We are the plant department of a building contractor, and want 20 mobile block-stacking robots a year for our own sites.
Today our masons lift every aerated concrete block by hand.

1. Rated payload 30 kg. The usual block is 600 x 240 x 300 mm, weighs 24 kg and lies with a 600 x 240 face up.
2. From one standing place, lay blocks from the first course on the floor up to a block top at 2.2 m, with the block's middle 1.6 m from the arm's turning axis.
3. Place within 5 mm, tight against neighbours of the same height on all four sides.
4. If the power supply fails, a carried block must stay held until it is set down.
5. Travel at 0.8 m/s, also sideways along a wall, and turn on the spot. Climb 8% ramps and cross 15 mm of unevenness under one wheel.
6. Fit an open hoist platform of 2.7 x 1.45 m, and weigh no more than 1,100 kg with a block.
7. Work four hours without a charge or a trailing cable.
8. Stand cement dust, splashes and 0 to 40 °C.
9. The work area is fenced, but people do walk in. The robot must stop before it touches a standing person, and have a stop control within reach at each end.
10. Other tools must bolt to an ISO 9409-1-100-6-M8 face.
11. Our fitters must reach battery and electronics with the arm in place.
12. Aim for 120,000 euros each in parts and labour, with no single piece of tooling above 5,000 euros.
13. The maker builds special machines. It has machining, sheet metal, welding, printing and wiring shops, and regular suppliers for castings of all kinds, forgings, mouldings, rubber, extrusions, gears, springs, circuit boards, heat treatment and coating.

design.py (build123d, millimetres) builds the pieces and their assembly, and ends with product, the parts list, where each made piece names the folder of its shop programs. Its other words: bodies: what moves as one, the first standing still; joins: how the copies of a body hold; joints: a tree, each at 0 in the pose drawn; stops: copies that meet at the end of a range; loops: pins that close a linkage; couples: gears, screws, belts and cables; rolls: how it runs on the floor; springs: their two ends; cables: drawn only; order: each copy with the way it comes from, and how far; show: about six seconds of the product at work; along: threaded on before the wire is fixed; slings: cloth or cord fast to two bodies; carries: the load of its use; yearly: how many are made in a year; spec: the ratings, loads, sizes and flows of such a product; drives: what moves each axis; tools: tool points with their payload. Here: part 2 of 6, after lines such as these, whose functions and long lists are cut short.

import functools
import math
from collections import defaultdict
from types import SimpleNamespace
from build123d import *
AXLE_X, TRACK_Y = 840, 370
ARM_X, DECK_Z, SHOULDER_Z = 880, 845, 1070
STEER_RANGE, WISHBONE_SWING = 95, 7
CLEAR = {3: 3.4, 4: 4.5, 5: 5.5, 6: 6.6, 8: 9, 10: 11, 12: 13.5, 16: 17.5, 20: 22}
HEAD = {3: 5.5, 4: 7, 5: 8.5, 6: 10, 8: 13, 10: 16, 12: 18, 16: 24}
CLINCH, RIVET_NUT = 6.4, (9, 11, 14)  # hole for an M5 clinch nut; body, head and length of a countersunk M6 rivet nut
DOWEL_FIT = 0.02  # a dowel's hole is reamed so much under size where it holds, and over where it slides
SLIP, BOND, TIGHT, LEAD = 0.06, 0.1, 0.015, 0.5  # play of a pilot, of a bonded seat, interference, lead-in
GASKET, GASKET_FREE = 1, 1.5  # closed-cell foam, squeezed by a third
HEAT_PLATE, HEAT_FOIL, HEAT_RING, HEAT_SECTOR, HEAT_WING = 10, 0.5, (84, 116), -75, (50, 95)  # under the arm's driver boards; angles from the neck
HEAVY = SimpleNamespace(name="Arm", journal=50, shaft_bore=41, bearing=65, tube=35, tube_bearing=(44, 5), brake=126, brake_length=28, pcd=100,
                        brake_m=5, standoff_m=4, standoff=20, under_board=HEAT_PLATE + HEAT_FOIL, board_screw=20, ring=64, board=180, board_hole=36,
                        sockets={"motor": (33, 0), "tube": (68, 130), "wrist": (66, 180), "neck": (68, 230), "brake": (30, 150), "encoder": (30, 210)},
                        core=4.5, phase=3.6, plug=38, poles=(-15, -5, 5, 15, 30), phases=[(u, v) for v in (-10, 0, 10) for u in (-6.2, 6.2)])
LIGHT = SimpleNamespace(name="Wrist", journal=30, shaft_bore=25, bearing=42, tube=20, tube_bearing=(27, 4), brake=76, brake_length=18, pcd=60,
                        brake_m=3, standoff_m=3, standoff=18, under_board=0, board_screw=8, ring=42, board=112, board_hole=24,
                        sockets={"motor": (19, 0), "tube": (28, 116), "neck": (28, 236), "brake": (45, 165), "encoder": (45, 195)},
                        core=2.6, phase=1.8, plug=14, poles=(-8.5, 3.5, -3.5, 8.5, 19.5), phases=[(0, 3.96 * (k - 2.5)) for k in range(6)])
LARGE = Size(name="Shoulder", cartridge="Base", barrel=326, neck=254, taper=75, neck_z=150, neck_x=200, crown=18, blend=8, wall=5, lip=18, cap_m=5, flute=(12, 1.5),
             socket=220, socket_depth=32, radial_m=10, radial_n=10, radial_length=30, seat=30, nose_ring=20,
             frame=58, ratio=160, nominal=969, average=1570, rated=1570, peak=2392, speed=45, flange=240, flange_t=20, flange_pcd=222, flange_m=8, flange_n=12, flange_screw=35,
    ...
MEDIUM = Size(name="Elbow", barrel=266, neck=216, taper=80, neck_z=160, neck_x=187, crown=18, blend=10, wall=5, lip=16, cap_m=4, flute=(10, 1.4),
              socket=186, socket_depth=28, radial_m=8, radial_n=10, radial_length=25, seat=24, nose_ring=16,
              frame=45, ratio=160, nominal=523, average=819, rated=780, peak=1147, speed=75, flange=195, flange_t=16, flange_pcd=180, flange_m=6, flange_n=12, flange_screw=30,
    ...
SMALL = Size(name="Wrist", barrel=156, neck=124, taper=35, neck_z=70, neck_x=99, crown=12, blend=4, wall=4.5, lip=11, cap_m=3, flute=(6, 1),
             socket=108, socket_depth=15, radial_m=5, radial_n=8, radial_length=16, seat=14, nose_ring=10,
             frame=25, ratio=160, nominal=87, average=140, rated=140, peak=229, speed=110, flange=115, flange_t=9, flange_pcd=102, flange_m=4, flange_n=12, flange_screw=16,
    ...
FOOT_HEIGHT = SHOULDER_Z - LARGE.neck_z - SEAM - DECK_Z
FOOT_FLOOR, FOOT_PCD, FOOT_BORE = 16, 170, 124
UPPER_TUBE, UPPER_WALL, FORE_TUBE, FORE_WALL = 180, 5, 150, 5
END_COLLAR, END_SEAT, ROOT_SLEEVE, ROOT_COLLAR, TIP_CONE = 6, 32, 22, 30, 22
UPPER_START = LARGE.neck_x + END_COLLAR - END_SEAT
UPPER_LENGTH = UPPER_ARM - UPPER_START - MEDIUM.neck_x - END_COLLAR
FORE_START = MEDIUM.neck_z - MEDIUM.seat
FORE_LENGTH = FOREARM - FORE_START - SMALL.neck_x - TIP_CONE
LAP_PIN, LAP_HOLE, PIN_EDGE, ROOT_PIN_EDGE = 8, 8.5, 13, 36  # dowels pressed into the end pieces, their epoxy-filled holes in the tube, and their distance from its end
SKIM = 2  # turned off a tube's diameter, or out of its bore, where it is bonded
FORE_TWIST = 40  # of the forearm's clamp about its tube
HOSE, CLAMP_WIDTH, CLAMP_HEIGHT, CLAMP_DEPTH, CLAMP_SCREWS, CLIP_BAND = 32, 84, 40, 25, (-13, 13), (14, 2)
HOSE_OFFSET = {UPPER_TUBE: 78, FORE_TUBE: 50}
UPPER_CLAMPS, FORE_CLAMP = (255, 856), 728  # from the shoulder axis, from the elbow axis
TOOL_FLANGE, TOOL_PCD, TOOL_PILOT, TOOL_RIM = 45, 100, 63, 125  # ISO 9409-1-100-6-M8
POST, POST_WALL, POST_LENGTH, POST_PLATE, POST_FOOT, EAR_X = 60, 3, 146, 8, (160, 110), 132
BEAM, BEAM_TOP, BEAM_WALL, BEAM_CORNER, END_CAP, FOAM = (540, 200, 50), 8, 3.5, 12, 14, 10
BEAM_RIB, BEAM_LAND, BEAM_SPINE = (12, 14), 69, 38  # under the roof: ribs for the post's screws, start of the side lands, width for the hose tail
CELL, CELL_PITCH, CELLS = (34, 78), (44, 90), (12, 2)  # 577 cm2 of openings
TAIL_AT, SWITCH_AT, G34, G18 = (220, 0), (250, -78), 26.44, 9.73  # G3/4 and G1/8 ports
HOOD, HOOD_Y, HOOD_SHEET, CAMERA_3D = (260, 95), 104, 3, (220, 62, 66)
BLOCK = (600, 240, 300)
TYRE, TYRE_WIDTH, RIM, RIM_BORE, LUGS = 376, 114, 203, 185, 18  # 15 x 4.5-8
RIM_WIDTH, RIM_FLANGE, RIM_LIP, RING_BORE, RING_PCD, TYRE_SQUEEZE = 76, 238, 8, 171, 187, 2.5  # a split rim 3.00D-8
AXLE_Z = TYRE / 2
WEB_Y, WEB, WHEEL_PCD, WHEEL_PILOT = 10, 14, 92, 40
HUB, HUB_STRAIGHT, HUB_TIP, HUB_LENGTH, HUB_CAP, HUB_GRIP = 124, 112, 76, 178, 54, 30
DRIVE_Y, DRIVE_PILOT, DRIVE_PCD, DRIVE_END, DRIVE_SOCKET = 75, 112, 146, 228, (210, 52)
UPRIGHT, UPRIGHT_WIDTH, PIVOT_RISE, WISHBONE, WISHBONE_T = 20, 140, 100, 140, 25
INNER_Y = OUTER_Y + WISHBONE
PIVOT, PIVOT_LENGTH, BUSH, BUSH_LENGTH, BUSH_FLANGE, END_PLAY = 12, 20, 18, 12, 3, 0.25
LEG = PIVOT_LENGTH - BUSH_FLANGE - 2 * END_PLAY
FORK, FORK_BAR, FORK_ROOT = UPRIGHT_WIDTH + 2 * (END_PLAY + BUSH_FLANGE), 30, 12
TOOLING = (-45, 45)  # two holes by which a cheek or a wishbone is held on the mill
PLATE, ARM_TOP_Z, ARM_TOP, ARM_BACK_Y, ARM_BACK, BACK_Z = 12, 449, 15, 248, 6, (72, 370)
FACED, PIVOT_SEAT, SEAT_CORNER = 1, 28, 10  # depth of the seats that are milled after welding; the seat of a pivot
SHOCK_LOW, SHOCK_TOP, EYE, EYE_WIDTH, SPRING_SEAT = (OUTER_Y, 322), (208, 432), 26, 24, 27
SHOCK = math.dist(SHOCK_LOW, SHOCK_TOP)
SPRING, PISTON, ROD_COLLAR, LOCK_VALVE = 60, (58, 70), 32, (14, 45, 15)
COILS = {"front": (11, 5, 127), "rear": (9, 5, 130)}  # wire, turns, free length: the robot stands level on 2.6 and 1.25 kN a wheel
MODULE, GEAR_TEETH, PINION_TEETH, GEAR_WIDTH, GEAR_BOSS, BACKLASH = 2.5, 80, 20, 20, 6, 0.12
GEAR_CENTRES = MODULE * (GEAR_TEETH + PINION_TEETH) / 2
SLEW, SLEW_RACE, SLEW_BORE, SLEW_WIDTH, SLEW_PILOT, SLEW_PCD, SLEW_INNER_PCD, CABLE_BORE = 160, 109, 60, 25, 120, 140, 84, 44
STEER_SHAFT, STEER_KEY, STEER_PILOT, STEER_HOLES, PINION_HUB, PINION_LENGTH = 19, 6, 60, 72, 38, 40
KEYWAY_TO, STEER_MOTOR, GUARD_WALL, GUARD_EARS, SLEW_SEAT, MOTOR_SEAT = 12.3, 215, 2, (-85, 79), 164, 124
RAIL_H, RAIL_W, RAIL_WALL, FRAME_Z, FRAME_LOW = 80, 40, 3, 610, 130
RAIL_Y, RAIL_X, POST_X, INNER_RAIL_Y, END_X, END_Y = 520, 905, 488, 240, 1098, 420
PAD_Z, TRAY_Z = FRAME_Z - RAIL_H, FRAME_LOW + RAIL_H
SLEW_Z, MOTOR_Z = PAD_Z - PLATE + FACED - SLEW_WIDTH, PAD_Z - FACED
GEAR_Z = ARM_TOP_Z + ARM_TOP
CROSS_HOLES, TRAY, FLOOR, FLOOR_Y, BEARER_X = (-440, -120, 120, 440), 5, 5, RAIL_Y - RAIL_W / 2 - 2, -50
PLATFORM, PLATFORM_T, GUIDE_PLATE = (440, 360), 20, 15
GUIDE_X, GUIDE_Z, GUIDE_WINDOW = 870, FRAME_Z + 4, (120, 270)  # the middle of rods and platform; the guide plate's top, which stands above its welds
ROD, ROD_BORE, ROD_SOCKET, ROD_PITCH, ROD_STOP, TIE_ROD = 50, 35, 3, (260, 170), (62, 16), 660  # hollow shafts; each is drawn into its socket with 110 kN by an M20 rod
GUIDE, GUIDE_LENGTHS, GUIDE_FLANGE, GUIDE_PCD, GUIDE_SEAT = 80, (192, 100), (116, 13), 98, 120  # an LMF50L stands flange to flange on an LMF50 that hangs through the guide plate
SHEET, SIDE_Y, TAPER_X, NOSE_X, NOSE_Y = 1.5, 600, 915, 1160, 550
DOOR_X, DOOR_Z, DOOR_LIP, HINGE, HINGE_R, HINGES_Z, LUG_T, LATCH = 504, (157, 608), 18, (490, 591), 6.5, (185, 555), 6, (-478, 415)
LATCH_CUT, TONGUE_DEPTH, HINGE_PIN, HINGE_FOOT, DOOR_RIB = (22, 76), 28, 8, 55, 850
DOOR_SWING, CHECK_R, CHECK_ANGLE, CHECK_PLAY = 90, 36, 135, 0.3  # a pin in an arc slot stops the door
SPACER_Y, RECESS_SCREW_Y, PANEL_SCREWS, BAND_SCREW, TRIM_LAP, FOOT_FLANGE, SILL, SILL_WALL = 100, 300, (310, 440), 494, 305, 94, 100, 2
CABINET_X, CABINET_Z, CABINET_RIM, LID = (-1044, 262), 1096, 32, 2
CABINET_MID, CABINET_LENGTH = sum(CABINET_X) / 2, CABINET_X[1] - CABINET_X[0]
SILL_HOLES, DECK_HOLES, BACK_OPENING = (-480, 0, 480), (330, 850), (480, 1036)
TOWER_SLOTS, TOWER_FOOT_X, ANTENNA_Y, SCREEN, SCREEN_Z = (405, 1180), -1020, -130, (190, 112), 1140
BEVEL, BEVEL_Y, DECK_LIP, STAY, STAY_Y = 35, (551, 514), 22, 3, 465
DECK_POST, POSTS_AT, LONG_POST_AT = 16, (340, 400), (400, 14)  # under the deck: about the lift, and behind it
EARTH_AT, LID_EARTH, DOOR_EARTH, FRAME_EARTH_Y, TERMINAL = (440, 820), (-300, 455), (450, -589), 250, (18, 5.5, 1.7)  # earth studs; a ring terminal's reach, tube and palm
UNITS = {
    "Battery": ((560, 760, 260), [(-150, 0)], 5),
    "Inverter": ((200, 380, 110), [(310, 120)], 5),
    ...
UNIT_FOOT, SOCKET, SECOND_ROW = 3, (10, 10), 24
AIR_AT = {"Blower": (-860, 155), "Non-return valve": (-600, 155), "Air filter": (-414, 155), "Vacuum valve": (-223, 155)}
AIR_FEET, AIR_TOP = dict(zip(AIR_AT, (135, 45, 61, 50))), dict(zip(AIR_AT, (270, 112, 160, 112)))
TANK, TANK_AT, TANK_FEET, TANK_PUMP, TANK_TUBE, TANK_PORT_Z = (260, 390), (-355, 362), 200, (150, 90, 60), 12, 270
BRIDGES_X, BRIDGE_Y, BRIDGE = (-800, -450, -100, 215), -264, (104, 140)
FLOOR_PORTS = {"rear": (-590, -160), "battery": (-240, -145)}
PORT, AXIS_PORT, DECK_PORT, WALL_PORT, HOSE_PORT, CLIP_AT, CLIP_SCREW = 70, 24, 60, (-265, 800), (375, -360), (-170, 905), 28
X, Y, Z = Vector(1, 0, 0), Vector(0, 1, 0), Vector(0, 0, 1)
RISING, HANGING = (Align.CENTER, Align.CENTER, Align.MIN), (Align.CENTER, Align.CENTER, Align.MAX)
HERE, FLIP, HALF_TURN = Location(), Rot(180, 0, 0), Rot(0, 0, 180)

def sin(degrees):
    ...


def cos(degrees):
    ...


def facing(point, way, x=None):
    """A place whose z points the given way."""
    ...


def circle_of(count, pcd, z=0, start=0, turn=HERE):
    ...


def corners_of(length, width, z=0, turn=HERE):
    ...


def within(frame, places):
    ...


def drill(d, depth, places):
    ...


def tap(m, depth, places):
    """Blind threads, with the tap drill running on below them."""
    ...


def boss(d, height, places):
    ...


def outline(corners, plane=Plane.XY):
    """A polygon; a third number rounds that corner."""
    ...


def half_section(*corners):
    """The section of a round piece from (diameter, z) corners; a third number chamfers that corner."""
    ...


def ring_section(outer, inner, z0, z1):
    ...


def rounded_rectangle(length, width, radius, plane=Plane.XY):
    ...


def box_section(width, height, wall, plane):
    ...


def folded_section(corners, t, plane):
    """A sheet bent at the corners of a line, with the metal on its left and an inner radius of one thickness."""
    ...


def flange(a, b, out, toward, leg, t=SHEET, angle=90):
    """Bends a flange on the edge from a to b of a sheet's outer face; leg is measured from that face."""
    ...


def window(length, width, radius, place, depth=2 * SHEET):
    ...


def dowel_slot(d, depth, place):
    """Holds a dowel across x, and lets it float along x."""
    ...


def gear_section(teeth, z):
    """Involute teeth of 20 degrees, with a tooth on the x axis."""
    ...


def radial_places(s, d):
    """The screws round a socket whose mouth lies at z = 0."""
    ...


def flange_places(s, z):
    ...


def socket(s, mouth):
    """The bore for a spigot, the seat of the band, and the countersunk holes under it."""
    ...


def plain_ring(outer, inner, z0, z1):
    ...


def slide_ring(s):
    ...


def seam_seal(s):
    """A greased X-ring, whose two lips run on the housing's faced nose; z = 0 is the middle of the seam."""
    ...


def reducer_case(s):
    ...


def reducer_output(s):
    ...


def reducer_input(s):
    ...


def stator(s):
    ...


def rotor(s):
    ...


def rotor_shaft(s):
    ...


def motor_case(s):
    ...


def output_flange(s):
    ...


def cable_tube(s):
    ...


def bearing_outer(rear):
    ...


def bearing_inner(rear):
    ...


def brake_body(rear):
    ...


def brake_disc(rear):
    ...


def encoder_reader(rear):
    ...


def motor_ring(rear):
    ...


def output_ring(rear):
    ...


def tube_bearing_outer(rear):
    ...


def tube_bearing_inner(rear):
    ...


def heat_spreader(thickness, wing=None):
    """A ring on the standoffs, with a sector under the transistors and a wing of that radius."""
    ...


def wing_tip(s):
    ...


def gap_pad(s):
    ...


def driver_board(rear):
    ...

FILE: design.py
def make_wrist_slide_ring():
    return slide_ring(SMALL)


def make_wrist_seal():
    return seam_seal(SMALL)


def make_wrist_output_flange():
    return output_flange(SMALL)


def make_wrist_rotor_shaft():
    return rotor_shaft(SMALL)


def make_wrist_motor_case():
    return motor_case(SMALL)


def make_wrist_cable_tube():
    return cable_tube(SMALL)


def make_wrist_reducer_case():
    return reducer_case(SMALL)


def make_wrist_reducer_output():
    return reducer_output(SMALL)


def make_wrist_reducer_input():
    return reducer_input(SMALL)


def make_wrist_stator():
    return stator(SMALL)


def make_wrist_rotor():
    return rotor(SMALL)


def make_arm_bearing_outer():
    return bearing_outer(HEAVY)


def make_arm_bearing_inner():
    return bearing_inner(HEAVY)


def make_arm_brake_body():
    return brake_body(HEAVY)


def make_arm_brake_disc():
    return brake_disc(HEAVY)


def make_arm_encoder_reader():
    return encoder_reader(HEAVY)


def make_arm_motor_ring():
    return motor_ring(HEAVY)


def make_arm_output_ring():
    return output_ring(HEAVY)


def make_arm_tube_bearing_outer():
    return tube_bearing_outer(HEAVY)


def make_arm_tube_bearing_inner():
    return tube_bearing_inner(HEAVY)


def make_heat_foil():
    return heat_spreader(HEAT_FOIL)


def make_shoulder_heat_plate():
    return heat_spreader(HEAT_PLATE, wing_tip(LARGE))


def make_elbow_heat_plate():
    return heat_spreader(HEAT_PLATE, wing_tip(MEDIUM))


def make_shoulder_gap_pad():
    return gap_pad(LARGE)


def make_elbow_gap_pad():
    return gap_pad(MEDIUM)


def make_arm_driver_board():
    return driver_board(HEAVY)


def make_wrist_bearing_outer():
    return bearing_outer(LIGHT)


def make_wrist_bearing_inner():
    return bearing_inner(LIGHT)


def make_wrist_brake_body():
    return brake_body(LIGHT)


def make_wrist_brake_disc():
    return brake_disc(LIGHT)


def make_wrist_encoder_reader():
    return encoder_reader(LIGHT)


def make_wrist_motor_ring():
    return motor_ring(LIGHT)


def make_wrist_output_ring():
    return output_ring(LIGHT)


def make_wrist_tube_bearing_outer():
    return tube_bearing_outer(LIGHT)


def make_wrist_tube_bearing_inner():
    return tube_bearing_inner(LIGHT)


def make_wrist_driver_board():
    return driver_board(LIGHT)


# ---------------------------------------------------------------- Arm: foot and tubes


def foot_screws(z):
    return circle_of(8, FOOT_PCD, z, 22.5)


def foot_dowels(z):
    return circle_of(2, FOOT_PCD, z, 90)


def make_arm_foot():
    s, (hole, slot) = LARGE, foot_dowels(FOOT_FLOOR)
    with BuildPart() as part:
        revolve(half_section((FOOT_BORE, 0), (s.neck, 0, 1), (s.neck, FOOT_HEIGHT), (s.socket - 8, FOOT_HEIGHT), (s.socket - 8, FOOT_FLOOR), (FOOT_BORE, FOOT_FLOOR, 1)), Axis.Z)
        socket(s, Pos(0, 0, FOOT_HEIGHT))
        drill(CLEAR[12], FOOT_FLOOR, foot_screws(FOOT_FLOOR))
        drill(8 + DOWEL_FIT, FOOT_FLOOR, [hole])
        dowel_slot(8, FOOT_FLOOR, slot)
    return part.part


# The pins at each end of a tube: count, length, diameter over them, z in the end piece
LAPS = {"Upper arm root": (LARGE.radial_n, 24, LARGE.socket, END_COLLAR - END_SEAT + PIN_EDGE), "Upper arm head": (6, 10, UPPER_TUBE, END_COLLAR + PIN_EDGE),
        "Forearm root": (6, 12, FORE_TUBE + 14, MEDIUM.seat - ROOT_PIN_EDGE), "Forearm tip": (4, 10, FORE_TUBE, TIP_CONE + PIN_EDGE)}


def lap_pins(end, z=None, start=0):
    count, _, d, own_z = LAPS[end]
    return circle_of(count, d, z or own_z, start, Rot(0, 90, 0))


def ream_lap(end):
    drill(LAP_PIN - DOWEL_FIT, LAPS[end][1] + 3, lap_pins(end))


def make_upper_arm_root():
    """Takes the tube in a bonded seat; z = 0 is the mouth of the shoulder's neck."""
    s, seat, bore = LARGE, END_COLLAR - END_SEAT, UPPER_TUBE - SKIM + 2 * BOND
    with BuildPart() as part:
        revolve(half_section((UPPER_TUBE - 2 * UPPER_WALL, 0.5 - s.socket_depth), (s.socket - SLIP, 0.5 - s.socket_depth, 1), (s.socket - SLIP, 0), (s.neck, 0),
                             (s.neck, END_COLLAR, 3), (bore, END_COLLAR, 1), (bore, seat), (UPPER_TUBE - 2 * UPPER_WALL, seat)), Axis.Z)
        drill(s.radial_m, 27, radial_places(s, s.socket))
        ream_lap("Upper arm root")
    return part.part


def make_upper_arm_head():
    """A plug bonded into the tube; z = 0 is the mouth of the elbow's neck."""
    s, plug = MEDIUM, UPPER_TUBE - 2 * UPPER_WALL + SKIM - 2 * BOND
    with BuildPart() as part:
        revolve(half_section((plug - 12, 0.5 - s.socket_depth), (s.socket - SLIP, 0.5 - s.socket_depth, 1), (s.socket - SLIP, 0), (s.neck, 0),
                             (s.neck, END_COLLAR, 3), (plug, END_COLLAR), (plug, END_COLLAR + END_SEAT, 1), (plug - 12, END_COLLAR + END_SEAT)), Axis.Z)
        drill(s.radial_m, 16, radial_places(s, s.socket))
        ream_lap("Upper arm head")
    return part.part


UPPER_SEATS, FORE_SEAT = [Pos(0, 0, along) for along in UPPER_CLAMPS], Pos(0, 0, FORE_CLAMP) * FLIP


def clamp_screws(x, seat=HERE):
    return [seat * facing((x, 0, z), X) for z in CLAMP_SCREWS]


def arm_tube(d, wall, start, length, spigot, seats, laps, turn):
    """Stock tube, turned outside at its root and bored at its far end."""
    bore, far = d - 2 * wall, start + length
    with BuildPart() as part:
        revolve(half_section((bore, start), (d - SKIM, start, LEAD), (d - SKIM, start + spigot), (d, start + spigot + SKIM), (d, far),
                             (bore + SKIM, far, LEAD), (bore + SKIM, far - END_SEAT), (bore, far - END_SEAT - SKIM)), Axis.Z)
        for seat in seats:
            drill(5, wall + 1, clamp_screws(d / 2, seat))
        for end, z in laps.items():
            drill(LAP_HOLE, LAPS[end][1] + 3, lap_pins(end, start + z, turn))
    return part.part


def make_upper_arm_tube():
    return arm_tube(UPPER_TUBE, UPPER_WALL, UPPER_START, UPPER_LENGTH, END_SEAT, UPPER_SEATS, {"Upper arm root": PIN_EDGE, "Upper arm head": UPPER_LENGTH - PIN_EDGE}, 90)


def make_forearm_tube():
    return arm_tube(FORE_TUBE, FORE_WALL, FORE_START, FORE_LENGTH, MEDIUM.seat + ROOT_SLEEVE, [FORE_SEAT], {"Forearm root": ROOT_PIN_EDGE, "Forearm tip": FORE_LENGTH - PIN_EDGE}, 90 - FORE_TWIST)


def make_forearm_root():
    """Sits on the reducer seat of the second elbow housing, and takes the tube in a bonded seat."""
    s, seat, bore = MEDIUM, FORE_TUBE - SKIM + 2 * BOND, FORE_TUBE - 2 * FORE_WALL
    face = s.seat - s.flange_t
    with BuildPart() as part:
        revolve(half_section((seat, -ROOT_SLEEVE, 1), (FORE_TUBE + 14, -ROOT_SLEEVE, LEAD), (FORE_TUBE + 14, face), (s.flange, face), (s.flange, s.seat),
                             (s.gear, s.seat), (s.gear, s.seat + 10, LEAD), (bore, s.seat + 10), (bore, s.seat), (seat, s.seat)), Axis.Z)
        drill(CLEAR[s.flange_m], s.flange_t, flange_places(s, face))
        ream_lap("Forearm root")
    return part.part


def make_forearm_collar():
    s, sleeve = MEDIUM, FORE_TUBE + 14.5
    with BuildPart() as part:
        revolve(half_section((FORE_TUBE + 0.8, -ROOT_COLLAR), (s.neck - 22, -ROOT_COLLAR, 4), (s.neck - 8, 0), (s.neck - 16, 0), (s.neck - 28, -ROOT_SLEEVE),
                             (sleeve + 6, -ROOT_SLEEVE), (sleeve + 6, -6), (sleeve, -6), (sleeve, -ROOT_SLEEVE), (FORE_TUBE + 0.8, -ROOT_SLEEVE)), Axis.Z)
    return part.part


def make_forearm_tip():
    """A plug bonded into the tube; z = 0 is the mouth of the first wrist housing's neck."""
    s, plug = SMALL, FORE_TUBE - 2 * FORE_WALL + SKIM - 2 * BOND
    with BuildPart() as part:
        revolve(half_section((s.socket - 22, 0.5 - s.socket_depth), (s.socket - SLIP, 0.5 - s.socket_depth, 1), (s.socket - SLIP, 0), (s.neck, 0), (FORE_TUBE, TIP_CONE - 4),
                             (FORE_TUBE, TIP_CONE), (plug, TIP_CONE), (plug, TIP_CONE + END_SEAT, 1), (plug - 10, TIP_CONE + END_SEAT), (plug - 10, TIP_CONE - 2), (s.socket - 22, 3)), Axis.Z)
        drill(s.radial_m, 12, radial_places(s, s.socket))
        ream_lap("Forearm tip")
    return part.part


def hose_clamp(tube):
    """A saddle on the tube, which carries a pipe clip."""
    r = tube / 2
    with BuildPart() as part:
        extrude(outline([(r - 16, -CLAMP_WIDTH / 2), (r + CLAMP_DEPTH, -CLAMP_WIDTH / 2, 6), (r + CLAMP_DEPTH, CLAMP_WIDTH / 2, 6), (r - 16, CLAMP_WIDTH / 2)]), CLAMP_HEIGHT / 2, both=True)
        Cylinder(r, CLAMP_HEIGHT, mode=Mode.SUBTRACT)
        for side in (-1, 1):
            window(CLAMP_DEPTH - 10, CLAMP_WIDTH / 3, 3, Pos(r + CLAMP_DEPTH / 2, side * CLAMP_WIDTH / 4, CLAMP_HEIGHT / 2), CLAMP_HEIGHT)
        drill(CLEAR[5], CLAMP_DEPTH + 1, clamp_screws(r + CLAMP_DEPTH))
    return part.part


def pipe_clip(tube):
    """A steel band on a stud and a foot; the hose slides in it."""
    (width, t), foot, eye = CLIP_BAND, tube / 2 + CLAMP_DEPTH, tube / 2 + HOSE_OFFSET[tube]
    with BuildPart() as part:
        extrude(rounded_rectangle(width, CLAMP_HEIGHT - 2, 4, Plane.YZ.offset(foot)), t)
        boss(10, eye - foot, [facing((foot, 0, 0), X)])
        with Locations((eye, 0, 0)):
            Cylinder(HOSE / 2 + 1.5 + t, width)
            Box(2 * t, HOSE + 22, width)
            Cylinder(HOSE / 2 + 1.5, width, mode=Mode.SUBTRACT)
        drill(CLEAR[5], t, clamp_screws(foot + t))
    return part.part


def make_upper_arm_clip():
    return pipe_clip(UPPER_TUBE)


def make_forearm_clip():
    return pipe_clip(FORE_TUBE)


def make_upper_arm_clamp():
    return hose_clamp(UPPER_TUBE)


def make_forearm_clamp():
    return hose_clamp(FORE_TUBE)


# ---------------------------------------------------------------- Tool


def tool_screws(z):
    return circle_of(6, TOOL_PCD, z, 0, FLIP)


def tool_dowel(z):
    return circle_of(1, TOOL_PCD, z, 90, FLIP)


def post_screws(z):
    return corners_of(POST_FOOT[0] - 24, POST_FOOT[1] - 24, z)


def hood_screws(z):
    return [Pos(x, HOOD_Y - 28, z) for x in (-90, 90)]


def camera_screws(y):
    return [facing((x, y, HOOD[1] / 2), -Y) for x in (-100, 100)]


def ear_screws(z):
    return [Pos(EAR_X + x, 0, z) for x in (-30, 30)]


def end_screws(z):
    return corners_of(BEAM[1] - BEAM_CORNER, BEAM[2] - BEAM_CORNER, z)


def beam_ends():
    return [turn * facing((BEAM[0] / 2, 0, -BEAM[2] / 2), X, Y) for turn in (HERE, HALF_TURN)]


def make_tool_flange():
    """ISO 9409-1-100-6-M8; z = 0 is the mouth of its socket."""
    s = SMALL
    with BuildPart() as part:
        revolve(half_section((TOOL_PILOT, -TOOL_FLANGE, LEAD), (TOOL_RIM, -TOOL_FLANGE, LEAD), (TOOL_RIM, -26), (s.neck, -23), (s.neck, 0), (s.socket - 8, 0),
                             (s.socket - 8, -20), (TOOL_PILOT, -20)), Axis.Z)
        socket(s, HERE)
        tap(8, 14, tool_screws(-TOOL_FLANGE))
        drill(8, 13, tool_dowel(-TOOL_FLANGE))
    return part.part


def make_post_head():
    with BuildPart() as part:
        with BuildSketch():
            Circle(SMALL.neck / 2 - 1)
            with Locations((EAR_X / 2 + 22, 0)):
                RectangleRounded(EAR_X + 40, 34, 6)
        extrude(amount=POST_PLATE)
        drill(CLEAR[8], POST_PLATE, tool_screws(0))
        drill(8 - DOWEL_FIT, POST_PLATE, tool_dowel(0))
        drill(5, POST_PLATE, ear_screws(POST_PLATE))
        drill(30, POST_PLATE, [FLIP])
    return part.part


def make_post_tube():
    with BuildPart() as part:
        extrude(box_section(POST, POST, POST_WALL, Plane.XY), POST_LENGTH)
    return part.part


def make_post_foot():
    with BuildPart() as part:
        extrude(rounded_rectangle(*POST_FOOT, 8), POST_PLATE)
        drill(CLEAR[6], POST_PLATE, post_screws(POST_PLATE))
        drill(CLEAR[8], POST_PLATE, tool_screws(0))  # lets the driver through to the flange's screws
        Hole(POST / 2 - 7)
    return part.part


def beam_chamber():
    """The corners of the hollow in the beam's section."""
    side, corner, floor = BEAM[1] / 2 - BEAM_WALL, BEAM[1] / 2 - BEAM_CORNER, BEAM_WALL - BEAM[2]
    half = [(corner, floor), (corner, BEAM_CORNER - BEAM[2]), (side, BEAM_CORNER - BEAM[2]), (side, -BEAM_CORNER), (BEAM_LAND, -BEAM_CORNER), (BEAM_LAND, -BEAM_WALL)]
    outer, inner = (post_screws(0)[-1].position.Y + k * BEAM_RIB[0] / 2 for k in (1, -1))
    half += [(outer, -BEAM_WALL), (outer, -BEAM_RIB[1]), (inner, -BEAM_RIB[1]), (inner, -BEAM_WALL), (BEAM_SPINE / 2, -BEAM_WALL), (BEAM_SPINE / 2, -BEAM_TOP)]
    return half + [(-y, z) for y, z in half[::-1]]


def make_suction_beam():
    with BuildPart() as part:
        Box(*BEAM, align=HANGING)
        extrude(outline(beam_chamber(), Plane.YZ), BEAM[0] / 2, both=True, mode=Mode.SUBTRACT)
        drill(3.5, BEAM_WALL, within(Pos(0, 0, -BEAM[2]) * FLIP, GridLocations(*CELL_PITCH, *CELLS).local_locations))  # a throttle for each cell
        tap(6, 8.5, post_screws(0))
        tap(5, 7.5, hood_screws(0))
        drill(G34, BEAM_TOP, [Pos(*TAIL_AT)])
        drill(G18, BEAM_CORNER, [Pos(*SWITCH_AT)])
        for end in beam_ends():
            tap(4, 11, within(end, end_screws(0)))
    return part.part


def make_beam_gasket():
    with BuildPart() as part:
        extrude(rounded_rectangle(BEAM[1], BEAM[2], 2), GASKET_FREE)
        window(BEAM[1] - 2 * BEAM_CORNER, BEAM[2] - 2 * BEAM_TOP, 2, Pos(0, 0, GASKET_FREE))
        drill(CLEAR[4], GASKET_FREE, end_screws(GASKET_FREE))
    return part.part


def make_beam_cap():
    with BuildPart() as part:
        extrude(rounded_rectangle(BEAM[1], BEAM[2], 2), END_CAP)
        chamfer(part.edges().group_by(Axis.Z)[-1], 1)
        window(BEAM[1] - 40, BEAM[2] - 18, 4, Pos(0, 0, END_CAP), END_CAP - 5)
        drill(CLEAR[4], END_CAP, end_screws(END_CAP))
        drill(HEAD[4] + 0.8, END_CAP - 7, end_screws(END_CAP))
    return part.part


def make_foam_seal():
    with BuildPart() as part:
        with BuildSketch():
            RectangleRounded(BEAM[0], BEAM[1] - 6, 6)
            with GridLocations(*CELL_PITCH, *CELLS):
                SlotOverall(CELL[1], CELL[0], rotation=90, mode=Mode.SUBTRACT)
        extrude(amount=FOAM)
    return part.part


def make_camera_hood():
    t = HOOD_SHEET
    x, low, top, y = HOOD[0] / 2 - 2 * t, 2 * t, HOOD[1] - 2 * t, HOOD_Y - t
    with BuildPart() as part:
        extrude(outline([(-x, low), (x, low), (x, top), (-x, top)], Plane.XZ.offset(-y)), t, dir=Y)
        flange((t - x, HOOD_Y, low), (x - t, HOOD_Y, low), -Z, -Y, 42, t)
        flange((t - x, y, top), (x - t, y, top), Z, Y, 40, t)
        for side in (-1, 1):
            flange((side * x, y, low + t), (side * x, y, top - t), X * side, Y, 40, t)
        window(176, 54, 4, facing((0, y, HOOD[1] / 2), -Y, X), t)
        drill(CLEAR[5], t, hood_screws(t) + camera_screws(y))
    return part.part


def make_tool_camera():
    with BuildPart() as part:
        with Locations((0, HOOD_Y + CAMERA_3D[1] / 2, HOOD[1] / 2)):
            Box(*CAMERA_3D)
        fillet(part.edges().filter_by(Axis.X), 5)
        drill(22, 2, [Pos(x, HOOD_Y + 42, (HOOD[1] - CAMERA_3D[2]) / 2) * FLIP for x in (-80, 0, 80)])  # two lenses and the projector
        drill(5, 9, camera_screws(HOOD_Y))
        boss(*SOCKET, [Pos(-70, HOOD_Y + 50, (HOOD[1] + CAMERA_3D[2]) / 2)])
    return part.part


def make_junction_box():
    with BuildPart() as part:
        extrude(rounded_rectangle(78, 32, 4, Plane((EAR_X, 0, 0))), 22)
        drill(CLEAR[5], 22, ear_screws(22))
        drill(HEAD[5] + 1, 10, ear_screws(22))
    return part.part


def make_hose_tail():
    with BuildPart() as part:
        with BuildSketch():
            RegularPolygon(16, 6, major_radius=False)
        extrude(amount=8)
        revolve(half_section((0, -BEAM_TOP), (G34, -BEAM_TOP), (G34, 0), (25, 8), (25, 36, 1), (0, 36)), Axis.Z)
        Hole(10)
    return part.part


def make_vacuum_switch():
    with BuildPart() as part:
        extrude(rounded_rectangle(32, 30, 3), 24)
        boss(G18, 7, [FLIP])
    return part.part


def make_block():
    with BuildPart() as part:
        Box(*BLOCK, align=HANGING)
    return part.part


# ---------------------------------------------------------------- Wheel module; round pieces have z along the axle, outboard


def wheel_screws(z):
    return circle_of(5, WHEEL_PCD, z)


def drive_screws(z):
    return circle_of(4, DRIVE_PCD, z, 45, FLIP)


def make_tyre():
    r, half, base = TYRE / 2, TYRE_WIDTH / 2, RIM_WIDTH / 2 + TYRE_SQUEEZE  # stretched onto the rim, and squeezed between its flanges
    wall = [(RIM / 2 - TYRE_SQUEEZE, base), (RIM_FLANGE / 2 + 1, base), (RIM_FLANGE / 2 + 16, half, 20), (r, half - 3, 16)]
    with BuildPart() as part:
        revolve(outline([(u, -v, *rest) for u, v, *rest in wall] + wall[::-1], Plane.XZ), Axis.Z)
        for side, start in ((1, 0), (-1, 180 / LUGS)):
            with Locations(*circle_of(LUGS, TYRE, side * (half - 22), start)):
                Box(32, 18, 52, mode=Mode.SUBTRACT)
    return part.part


def rim_screws(z):
    return circle_of(8, RING_PCD, z)


def make_rim():
    half, back = RIM_WIDTH / 2, -RIM_WIDTH / 2 - RIM_LIP
    with BuildPart() as part:
        revolve(half_section((WHEEL_PILOT, WEB_Y, LEAD), (RIM_BORE, WEB_Y), (RIM_BORE, back, 1), (RIM_FLANGE, back, 1), (RIM_FLANGE, -half, 2), (RIM, -half),
                             (RIM, half, 2), (RING_BORE, half, 1), (RING_BORE, WEB_Y + WEB), (WHEEL_PILOT, WEB_Y + WEB)), Axis.Z)
        drill(CLEAR[10], WEB, wheel_screws(WEB_Y + WEB))
        tap(6, 14, rim_screws(half))
    return part.part


def make_rim_flange():
    with BuildPart() as part:
        revolve(ring_section(RIM_FLANGE, RING_BORE, 0, RIM_LIP), Axis.Z)
        drill(CLEAR[6], RIM_LIP, rim_screws(RIM_LIP))
    return part.part


def make_hub_cone():
    with BuildPart() as part:
        revolve(half_section((WHEEL_PILOT, 0, LEAD), (HUB, 0, 1), (HUB, HUB_STRAIGHT), (HUB - 22, HUB_STRAIGHT + 11), (HUB_TIP, HUB_LENGTH - 12), (HUB_CAP, HUB_LENGTH), (WHEEL_PILOT, HUB_LENGTH, LEAD)), Axis.Z)
        drill(CLEAR[10], HUB_GRIP, wheel_screws(HUB_GRIP))
        drill(18, HUB_LENGTH - HUB_GRIP, wheel_screws(HUB_LENGTH))
    return part.part


def make_hub_cap():
    with BuildPart() as part:
        revolve(half_section((6, -12), (WHEEL_PILOT + 0.08, -12, 1), (WHEEL_PILOT + 0.08, 0), (HUB_CAP, 0), (HUB_CAP, 10, 2), (6, 10)), Axis.Z)
    return part.part


def make_wheel_drive():
    with BuildPart() as part:
        revolve(half_section((0, -30), (80.2, -30), (80.2, -12.3), (140, -12.3, 2), (140, 16 - DRIVE_Y), (168, 16 - DRIVE_Y), (168, -DRIVE_Y), (DRIVE_PILOT - SLIP, -DRIVE_Y),
                             (DRIVE_PILOT - SLIP, -DRIVE_Y - UPRIGHT, 1), (104, -DRIVE_Y - UPRIGHT), (104, 34 - DRIVE_END, 2), (84, 34 - DRIVE_END), (84, -DRIVE_END, 4), (0, -DRIVE_END)), Axis.Z)
        drill(10, 16, drive_screws(-DRIVE_Y))
        boss(SOCKET[0], DRIVE_SOCKET[1], [facing((0, 0, -DRIVE_SOCKET[0]), Y)])
    return part.part


def make_wheel_drive_output():
    with BuildPart() as part:
        revolve(half_section((0, -29.9), (80, -29.9), (80, -12), (HUB, -12), (HUB, WEB_Y, 1), (WHEEL_PILOT - SLIP, WEB_Y), (WHEEL_PILOT - SLIP, WEB_Y + WEB + 8, 1), (0, WEB_Y + WEB + 8)), Axis.Z)
        drill(10, 20, wheel_screws(WEB_Y))
    return part.part

def make_motor_plate():
    """x along the robot, y up from the axle."""
    w, h, eye = UPRIGHT_WIDTH / 2, PIVOT_RISE + 14, SHOCK_LOW[1] - AXLE_Z
    gap = EYE_WIDTH / 2 + 2 * END_PLAY
    half = [(w, -h, 3), (w, h, 3), (gap + PLATE, h, 3), (gap + PLATE, eye + 13, 2), (gap, eye + 13), (gap, h, 3)]
    with BuildPart() as part:
        extrude(outline(half + [(-x, *rest) for x, *rest in half[::-1]]), UPRIGHT / 2, both=True)
        drill(DRIVE_PILOT, UPRIGHT, [Pos(0, 0, UPRIGHT / 2)])
        drill(CLEAR[10], UPRIGHT, drive_screws(-UPRIGHT / 2))
        tap(10, 19, [facing((i * w, j * PIVOT_RISE, 0), X * i) for i in (-1, 1) for j in (-1, 1)])
        drill(10.2, 2 * (gap + PLATE), [facing((gap + PLATE, eye, 0), X)])
    return part.part


def make_wishbone(stock=0):
    """An H between two pivot lines along x."""
    inner, outer, end, bar = FORK / 2 - stock, FORK / 2 + LEG, (WISHBONE + FORK_BAR) / 2, FORK_BAR / 2 + stock
    half = [(inner, -bar, FORK_ROOT - stock), (inner, -end), (outer, -end, 2), (outer, end, 2), (inner, end), (inner, bar, FORK_ROOT - stock)]
    with BuildPart() as part:
        extrude(outline(half + [(-x, *rest) for x, *rest in half[::-1]]), WISHBONE_T / 2, both=True)
        drill(BUSH, 2 * outer, [facing((outer, j * WISHBONE / 2, 0), X) for j in (-1, 1)])
        drill(CLEAR[6], WISHBONE_T, [Pos(x, 0, WISHBONE_T / 2) for x in TOOLING])
    return part.part


def cheek_pivots(side):
    return [facing((INNER_Y, AXLE_Z + j * PIVOT_RISE, side * PLATE / 2), Z * side, X) for j in (-1, 1)]


def steering_cheek(side):
    """x inboard, y up."""
    front, low, notch = INNER_Y - 20, AXLE_Z - PIVOT_RISE - 20, SHOCK_TOP[0] - 18
    with BuildPart() as part:
        extrude(outline([(front, low, 10), (ARM_BACK_Y, low, 3), (ARM_BACK_Y, ARM_TOP_Z - 60, 20), (notch, ARM_TOP_Z - 32, 10), (notch, ARM_TOP_Z),
                         (-50, ARM_TOP_Z), (-50, ARM_TOP_Z - 18, 6), (140, ARM_TOP_Z - 55, 40), (front, ARM_TOP_Z - 125, 40)]), PLATE / 2, both=True)
        drill(10, PLATE, cheek_pivots(side))
        drill(CLEAR[6], PLATE, [Pos(INNER_Y, AXLE_Z + y, PLATE / 2) for y in TOOLING])
        for pivot in cheek_pivots(side):  # the seats run out at the front, where the bushes slide in
            window(2 * PIVOT_SEAT, PIVOT_SEAT, SEAT_CORNER, pivot * Pos(-PIVOT_SEAT / 2, 0, 0), FACED)
    return part.part


def make_steering_cheek():
    return steering_cheek(1)


def make_opposite_cheek():
    return steering_cheek(-1)


def make_steering_top():
    with BuildPart() as part:
        w = UPRIGHT_WIDTH / 2 + 10
        extrude(outline([(-w, -66, 20), (w, -66, 20), (w, ARM_BACK_Y - 18, 10), (-w, ARM_BACK_Y - 18, 10)]), ARM_TOP, dir=Z)
        drill(CABLE_BORE, ARM_TOP, [FLIP])
        window(84, 110, 15, Pos(0, 125, ARM_TOP), ARM_TOP)
        drill(CLEAR[8], ARM_TOP, circle_of(6, SLEW_INNER_PCD, ARM_TOP))
    return part.part


def make_steering_back():
    with BuildPart() as part:
        Box(UPRIGHT_WIDTH - 2 * (PLATE - FACED), BACK_Z[1] - BACK_Z[0], ARM_BACK, align=RISING)
    return part.part


def lug(hole, rise, radius):
    """A welded eye, with its hole at the origin and its foot at y = -rise."""
    with BuildPart() as part:
        with BuildSketch():
            Circle(radius)
            Rectangle(2 * radius, rise, align=(Align.CENTER, Align.MAX))
            Circle(hole / 2, mode=Mode.SUBTRACT)
        extrude(amount=PLATE / 2, both=True)
    return part.part


def make_shock_lug():
    return lug(10.3, ARM_TOP_Z - SHOCK_TOP[1], 13)


def shock_length(swing):
    """Eye to eye, with the wishbones turned up by swing."""
    return math.dist((INNER_Y - WISHBONE * cos(swing), SHOCK_LOW[1] + WISHBONE * sin(swing)), SHOCK_TOP)


def shock_eye():
    with Locations(Rot(0, 90, 0)):
        Cylinder(EYE / 2, EYE_WIDTH)
        Cylinder(5.05, EYE_WIDTH, mode=Mode.SUBTRACT)


def make_shock_body():
    """z runs from the upper eye toward the lower."""
    top, bottom = PISTON[0] + shock_length(WISHBONE_SWING) - SHOCK, PISTON[1] + shock_length(-WISHBONE_SWING) - SHOCK
    with BuildPart() as part:
        revolve(half_section((0, 8), (18, 8), (18, SPRING_SEAT - 4), (SPRING, SPRING_SEAT - 4), (SPRING, SPRING_SEAT), (36, SPRING_SEAT), (36, bottom + 10, 1),
                             (12.1, bottom + 10), (12.1, bottom), (28.1, bottom), (28.1, top), (0, top)), Axis.Z)
        boss(*LOCK_VALVE[:2], [facing((0, 0, LOCK_VALVE[2]), -Y)])  # shuts the oil in while the arm works
        shock_eye()
    return part.part


def make_shock_rod():
    """z runs from the lower eye toward the upper.."""
    with BuildPart() as part:
        revolve(half_section((0, 8), (18, 8), (18, SPRING_SEAT - 8), (ROD_COLLAR, SPRING_SEAT - 8), (ROD_COLLAR, SPRING_SEAT - 4),
                             (12, SPRING_SEAT - 4), (12, SHOCK - PISTON[1]), (28, SHOCK - PISTON[1]), (28, SHOCK - PISTON[0]), (0, SHOCK - PISTON[0])), Axis.Z)
        shock_eye()
    return part.part


def make_spring_retainer():
    """The rod's collar sits in its recess, and its spigot in the coil.."""
    seat, spigot, recess = SPRING_SEAT, SPRING - 2 * COILS["front"][0] - 1, ROD_COLLAR + 0.2
    with BuildPart() as part:
        revolve(half_section((12, seat - 4), (recess, seat - 4), (recess, seat - 7), (spigot + 6, seat - 7), (SPRING, seat - 4), (SPRING, seat),
                             (spigot, seat), (spigot, seat + 6, 1), (12, seat + 6)), Axis.Z)
        window(SPRING, 12, 1, Pos(SPRING / 2, 0, seat + 6), 13)
    return part.part


def coil_spring(end):
    return plain_ring(SPRING, SPRING - 2 * COILS[end][0], 0, SHOCK - 2 * SPRING_SEAT)


def make_front_spring():
    return coil_spring("front")


def make_rear_spring():
    return coil_spring("rear")


def make_pivot_bush():
    with BuildPart() as part:
        revolve(half_section((PIVOT + 0.05, BUSH_FLANGE - BUSH_LENGTH), (BUSH, BUSH_FLANGE - BUSH_LENGTH, 0.4), (BUSH, 0), (24, 0), (24, BUSH_FLANGE), (PIVOT + 0.05, BUSH_FLANGE)), Axis.Z)
    return part.part


def make_pivot_screw():
    """ISO 7379 12 x 20; z = 0 is the end of the shoulder."""
    length = PIVOT_LENGTH
    with BuildPart() as part:
        revolve(half_section((0, -16), (10, -16, 0.6), (10, 0), (PIVOT, 0), (PIVOT, length), (18, length), (18, length + 9, 0.6), (0, length + 9)), Axis.Z)
        hexagon_socket(6, length + 9)
    return part.part


def make_steering_gear():
    with BuildPart() as part:
        top = SLEW_Z - GEAR_Z
        extrude(gear_section(GEAR_TEETH, GEAR_BOSS), GEAR_WIDTH, dir=Z)
        revolve(half_section((0, 0), (SLEW_RACE - 5, 0), (SLEW_RACE - 5, top), (SLEW_BORE - SLIP, top), (SLEW_BORE - SLIP, top + 5, LEAD), (0, top + 5)), Axis.Z)
        Hole(CABLE_BORE / 2)
        drill(24, GEAR_WIDTH, circle_of(12, 148, GEAR_BOSS + GEAR_WIDTH))
        drill(CLEAR[8], top, circle_of(6, SLEW_INNER_PCD, top))
    return part.part


def pinion_screw(x):
    return facing((x, 0, PINION_LENGTH - 8), X)


def make_steering_pinion():
    with BuildPart() as part:
        extrude(gear_section(PINION_TEETH, 0), GEAR_WIDTH + GEAR_BOSS, dir=Z)
        Cylinder(PINION_HUB / 2, PINION_LENGTH, align=RISING)
        revolve(half_section((0, 0), (STEER_SHAFT, 0), (STEER_SHAFT, PINION_LENGTH - LEAD), (STEER_SHAFT + 2 * LEAD, PINION_LENGTH), (0, PINION_LENGTH)), Axis.Z, mode=Mode.SUBTRACT)
        Box(KEYWAY_TO, STEER_KEY, PINION_LENGTH, align=(Align.MIN, Align.CENTER, Align.MIN), mode=Mode.SUBTRACT)  # DIN 6885
        drill(5, 9, [pinion_screw(PINION_HUB / 2)])
    return part.part


def guard_screws(z):
    return [Pos(GUARD_EARS[0], j * GUARD_EARS[1], z) for j in (-1, 1)]


def make_gear_guard():
    """Hangs under the pad, round gear and pinion."""
    depth, inside = PAD_Z - PLATE - GEAR_Z - 0.5, [MODULE * teeth / 2 + 6 for teeth in (GEAR_TEETH, PINION_TEETH)]
    slope = math.degrees(math.acos((inside[0] - inside[1]) / GEAR_CENTRES))
    with BuildPart() as part:
        boss(18, 6, guard_screws(-6))
        for wall, floor, mode in ((GUARD_WALL, 0, Mode.ADD), (0, GUARD_WALL, Mode.SUBTRACT)):
            large, small = (r + wall for r in inside)
            a, b = (-large * cos(slope), large * sin(slope)), (-GEAR_CENTRES - small * cos(slope), small * sin(slope))
            with BuildSketch():
                with BuildLine():
                    ThreePointArc(a, (large, 0), (a[0], -a[1]))
                    ThreePointArc(b, (-GEAR_CENTRES - small, 0), (b[0], -b[1]))
                    mirror(Line(a, b), Plane.XZ)
                make_face()
            extrude(amount=floor - depth, mode=mode)
        Hole(SLEW_RACE / 2 - 1)
        drill(CLEAR[5], 6, guard_screws(0))
    return part.part


def make_slewing_outer_ring():
    with BuildPart() as part:
        revolve(half_section((SLEW_RACE, 0), (SLEW, 0, 1), (SLEW, SLEW_WIDTH), (SLEW_PILOT - SLIP, SLEW_WIDTH), (SLEW_PILOT - SLIP, SLEW_WIDTH + 4, 1), (SLEW_RACE, SLEW_WIDTH + 4)), Axis.Z)
        drill(8, 18, circle_of(6, SLEW_PCD, SLEW_WIDTH, 30))
    return part.part


def make_slewing_inner_ring():
    with BuildPart() as part:
        revolve(ring_section(SLEW_RACE - 0.1, SLEW_BORE, 0, SLEW_WIDTH), Axis.Z)
        drill(8, 20, circle_of(6, SLEW_INNER_PCD, 0, 0, FLIP))
    return part.part


def make_steering_motor():
    with BuildPart() as part:
        extrude(rounded_rectangle(90, 90, 6), 12)
        revolve(half_section((0, -5), (STEER_PILOT - SLIP, -5, LEAD), (STEER_PILOT - SLIP, 0), (80, 0), (80, 95, 2), (0, 95)), Axis.Z)
        extrude(rounded_rectangle(60, 60, 6, Plane.XY.offset(95)), STEER_MOTOR - 95)
        boss(*SOCKET, [Pos(0, 0, STEER_MOTOR)])
        drill(CLEAR[8], 12, corners_of(STEER_HOLES, STEER_HOLES, 12))
        drill(25.1, 45, [Pos(0, 0, -5) * FLIP])
    return part.part


def make_steering_motor_shaft():
    low = GEAR_Z + GEAR_BOSS / 2 - MOTOR_Z
    with BuildPart() as part:
        revolve(half_section((0, low), (STEER_SHAFT - 0.02, low, LEAD), (STEER_SHAFT - 0.02, low + PINION_LENGTH), (25, low + PINION_LENGTH), (25, 39.9), (0, 39.9)), Axis.Z)
        with Locations((0, 0, low + 3)):
            Box(KEYWAY_TO - 0.3, STEER_KEY - 0.03, PINION_LENGTH - 5, align=(Align.MIN, Align.CENTER, Align.MIN))  # its key
    return part.part


# ---------------------------------------------------------------- Frame: members lie along x, about their middle


def on_member(top=(), bottom=(), side=(), height=RAIL_H):
    return [Pos(x, 0, height / 2) for x in top] + [Pos(x, 0, -height / 2) * FLIP for x in bottom] + [facing((x, -RAIL_W / 2, 0), -Y) for x in side]


RIVET_NUTS = {
    "Top rail": on_member(top=[CABINET_MID + x for x in SILL_HOLES] + list(DECK_HOLES)),
    "Bottom rail": on_member(bottom=CROSS_HOLES, side=DOOR_EARTH[:1]),
    "Cross member": on_member(top=CROSS_HOLES),
    "Bearer": on_member(bottom=[FRAME_EARTH_Y], height=RAIL_W),
    "Inner rail": on_member(top=[-TOWER_FOOT_X - (END_X + POST_X) / 2]),
    "End member": on_member(bottom=(-SPACER_Y, SPACER_Y), side=(-RECESS_SCREW_Y, RECESS_SCREW_Y)),
}


def member(length, width=RAIL_W, height=RAIL_H, nuts=()):
    """A length of box with holes for rivet nuts, or else a vent for welding."""
    with BuildPart() as part:
        extrude(box_section(width, height, RAIL_WALL, Plane.YZ), length / 2, both=True)
        if nuts:
            with Locations(*nuts):
                CounterSinkHole(RIVET_NUT[0] / 2, RIVET_NUT[1] / 2, RAIL_WALL, 90)
        else:
            drill(6.5, RAIL_WALL, [Pos(0, 0, -height / 2) * FLIP])
    return part.part


def make_top_rail():
    return member(2 * RAIL_X, nuts=RIVET_NUTS["Top rail"])


def make_bottom_rail():
    return member(2 * POST_X + RAIL_W, nuts=RIVET_NUTS["Bottom rail"])


def make_cross_member():
    return member(2 * RAIL_Y - RAIL_W, nuts=RIVET_NUTS["Cross member"])


def make_bearer():
    return member(2 * RAIL_Y - RAIL_W, height=RAIL_W, nuts=RIVET_NUTS["Bearer"])


def make_door_post():
    with BuildPart() as part:
        extrude(box_section(RAIL_W, RAIL_W, RAIL_WALL, Plane.YZ), (PAD_Z - TRAY_Z) / 2, both=True)
        for d, face in ((CLEAR[6], HERE), (12, FLIP)):  # the screw's head passes the near wall
            drill(d, RAIL_WALL, [face * Pos(z - (PAD_Z + TRAY_Z) / 2, 0, RAIL_W / 2) for z in (*PANEL_SCREWS, BAND_SCREW)])
    return part.part


def make_inner_rail():
    return member(END_X - POST_X - RAIL_W, nuts=RIVET_NUTS["Inner rail"])


def make_end_member():
    return member(2 * END_Y, nuts=RIVET_NUTS["End member"])


def make_keel():
    return member(END_X - POST_X, RAIL_H, RAIL_W)


def make_keel_post():
    return member(PAD_Z - TRAY_Z, RAIL_H, RAIL_W)


def make_steering_pad():
    """The steering axis is the origin, and the motor stands toward -x; both seats and both pilots are cut after welding."""
    w, top, motor = RAIL_Y - TRACK_Y - 5, PLATE / 2, Pos(-GEAR_CENTRES, 0, PLATE / 2)
    half = [(-180, -w, 5), (60, -w, 5), (90, -100, 5)]
    with BuildPart() as part:
        extrude(outline(half + [(x, -y, r) for x, y, r in half[::-1]]), top, both=True)
        Hole(SLEW_PILOT / 2)
        drill(SLEW_SEAT, FACED, [FLIP * Pos(0, 0, top)])
        drill(CLEAR[8], PLATE, circle_of(6, SLEW_PCD, top, 30))
        drill(CLEAR[5], PLATE, guard_screws(top))
        drill(STEER_PILOT, PLATE, [motor])
        drill(MOTOR_SEAT, FACED, [motor])
        drill(8, PLATE, within(motor, corners_of(STEER_HOLES, STEER_HOLES)))
    return part.part


def hinge_pins(z):
    return [Pos(0, 0, z), *circle_of(1, 2 * CHECK_R, z, CHECK_ANGLE)]


def make_hinge_lug():
    """The pin is the origin; the foot lies toward +y."""
    foot = HINGE[1] - RAIL_Y - RAIL_W / 2
    with BuildPart() as part:
        extrude(outline([(-HINGE_R, 0), (HINGE_R, 0), (HINGE_R, foot), (HINGE_R - HINGE_FOOT, foot), (-CHECK_R, 16, 8)]), PLATE, dir=Z)
        Cylinder(HINGE_R, PLATE, align=RISING)
        drill(HINGE_PIN - DOWEL_FIT, PLATE, hinge_pins(PLATE))
    return part.part


def make_door_rib():
    """Hinge eye, stop quadrant and stiffener in one."""
    back, reach = HINGE[1] + SHEET - SIDE_Y, CHECK_R + 12
    start = CHECK_ANGLE - DOOR_SWING + math.degrees(CHECK_PLAY / CHECK_R)
    with BuildPart() as part:
        with BuildSketch():
            Circle(reach)
            split(bisect_by=Plane.XZ, keep=Keep.BOTTOM)
        extrude(amount=LUG_T)
        extrude(outline([(-DOOR_RIB, back), (12, back), (12, 8), (-CHECK_R, 28), (-DOOR_RIB, 0, 3)]), LUG_T, dir=Z)
        with BuildSketch():
            with BuildLine(mode=Mode.PRIVATE) as track:
                CenterArc((0, 0), CHECK_R, start, DOOR_SWING + 2)
            SlotArc(track.line.edge(), HINGE_PIN + 2 * CHECK_PLAY)
        extrude(amount=LUG_T, mode=Mode.SUBTRACT)
        Hole(HINGE_PIN / 2 + 0.15)
    return part.part


def unit_feet(name):
    """The fixing holes of a unit, on top of its foot plate."""
    (length, width, _), _, _ = UNITS[name]
    return corners_of(length - 30, width + 18, UNIT_FOOT) if length * width > 70000 else [Pos(0, j * (width / 2 + 9), UNIT_FOOT) for j in (-1, 1)]


def unit_sockets(name):
    """The tops of a unit's sockets; those that one row can't hold stand in a second, on the side away from the harness."""
    (length, _, height), places, count = UNITS[name]
    first = min(count, length // (SOCKET[0] + 2))
    rows = ((first, 0), (count - first, math.copysign(SECOND_ROW, places[0][1] - BRIDGE_Y)))
    return [Vector((k - (n - 1) / 2) * min(length / n, 40), y, height + SOCKET[1]) for n, y in rows for k in range(n)]


def unit_holes(names, z):
    return [Pos(x, y, z - UNIT_FOOT) * foot for name in names for x, y in UNITS[name][1] for foot in unit_feet(name)]


def cross_screws(z):
    return [Pos(i * POST_X, y, z) for i in (-1, 1) for y in CROSS_HOLES]


def make_battery_tray():
    with BuildPart() as part:
        extrude(rounded_rectangle(2 * POST_X + RAIL_W, 2 * RAIL_Y - RAIL_W - 20, 5), TRAY)
        drill(CLEAR[6], TRAY, cross_screws(TRAY))
        drill(5, TRAY, unit_holes(["Battery", "Inverter"], TRAY))
    return part.part


def make_bay_wall():
    """Shuts the battery bay off from the wheels."""
    x, low = POST_X - RAIL_W / 2 - SHEET, TRAY_Z + TRAY
    with BuildPart() as part:
        extrude(folded_section([(x, PAD_Z + 15), (x, low), (x + RAIL_W, low)], SHEET, Plane.XZ), RAIL_Y - RAIL_W / 2 - 1, both=True)
        drill(CLEAR[6], SHEET, cross_screws(low + SHEET))
    return part.part


def tank_feet(z=UNIT_FOOT):
    return corners_of(TANK_FEET, TANK_FEET, z)


def air_feet(name):
    return [Pos(0, j * AIR_FEET[name], UNIT_FOOT) for j in (-1, 1)]


def bridge_screws(z):
    return [Pos(16, y, z) for y in (-40, -6)]


def make_harness_bridge():
    """The harness is strapped to its top."""
    with BuildPart() as part:
        extrude(folded_section([(-36, BRIDGE[1] - STAY), (0, BRIDGE[1] - STAY), (0, 0), (28, 0)], STAY, Plane.XZ), BRIDGE[0] / 2, both=True)
        drill(CLEAR[5], STAY, bridge_screws(STAY))
        for j in (-1, 1):
            window(10, 4, 1, Pos(-20, j * (BRIDGE[0] / 2 - 8), BRIDGE[1]))
    return part.part


def short_posts(z):
    return within(Pos(GUIDE_X, 0), corners_of(*POSTS_AT, z))


def long_posts(z):
    return [Pos(LONG_POST_AT[0], j * LONG_POST_AT[1], z) for j in (-1, 1)]


def make_equipment_floor():
    w, front = FLOOR_Y, POST_X + RAIL_W / 2
    with BuildPart() as part:
        extrude(outline([(CABINET_X[0] + 2, -w, 5), (front, -w, 5), (front, w, 5), (CABINET_X[0] + 2, w, 5)]), FLOOR, dir=Z)
        drill(CLEAR[6], FLOOR, cross_screws(FLOOR) + [Pos(TOWER_FOOT_X, j * INNER_RAIL_Y, FLOOR) for j in (-1, 1)])
        drill(5, FLOOR, unit_holes(list(UNITS)[2:], FLOOR) + [Pos(*AIR_AT[name], FLOOR - UNIT_FOOT) * foot for name in AIR_AT for foot in air_feet(name)])
        drill(5, FLOOR, [Pos(x, BRIDGE_Y) * screw for x in BRIDGES_X for screw in bridge_screws(FLOOR)])
        drill(5, FLOOR, within(Pos(*TANK_AT), tank_feet(FLOOR)))
        for j in (-1, 1):  # a steering motor and the screws of a wheel module come out through the floor
            window(100, 100, 6, Pos(GEAR_CENTRES - AXLE_X, j * TRACK_Y, FLOOR), FLOOR)
            drill(HEAD[8] + 3, FLOOR, within(Pos(-AXLE_X, j * TRACK_Y), circle_of(6, SLEW_PCD, FLOOR, 30)))
        drill(CLEAR[6], FLOOR, long_posts(FLOOR))
        drill(AXIS_PORT + 6, FLOOR, [Pos(-AXLE_X, j * TRACK_Y, FLOOR) for j in (-1, 1)])
        drill(PORT + 6, FLOOR, [Pos(*at, FLOOR) for at in FLOOR_PORTS.values()])
    return part.part


# ---------------------------------------------------------------- Lift but for the platform's top


def rod_places(z, turn=HERE):
    """Seen from the arm's axis."""
    return within(Pos(GUIDE_X - ARM_X, 0), corners_of(*ROD_PITCH, z, turn))


def bush_screws(z):
    return circle_of(4, GUIDE_PCD, z, 45)


def make_guide_plate():
    """Lies between the inner rails and against the end member; all its seats are on top."""
    seats = corners_of(*ROD_PITCH, GUIDE_PLATE)
    with BuildPart() as part:
        extrude(rounded_rectangle(2 * (END_X - GUIDE_X) - RAIL_W, 2 * INNER_RAIL_Y - RAIL_W, 15), GUIDE_PLATE)
        window(*GUIDE_WINDOW, 15, Pos(0, 0, GUIDE_PLATE), GUIDE_PLATE)
        drill(CLEAR[6], GUIDE_PLATE, corners_of(*POSTS_AT, GUIDE_PLATE))
        drill(GUIDE + 1, GUIDE_PLATE, seats)
        drill(GUIDE_SEAT, FACED, seats)
        drill(8, GUIDE_PLATE, [seat * screw for seat in seats for screw in bush_screws(0)])
    return part.part
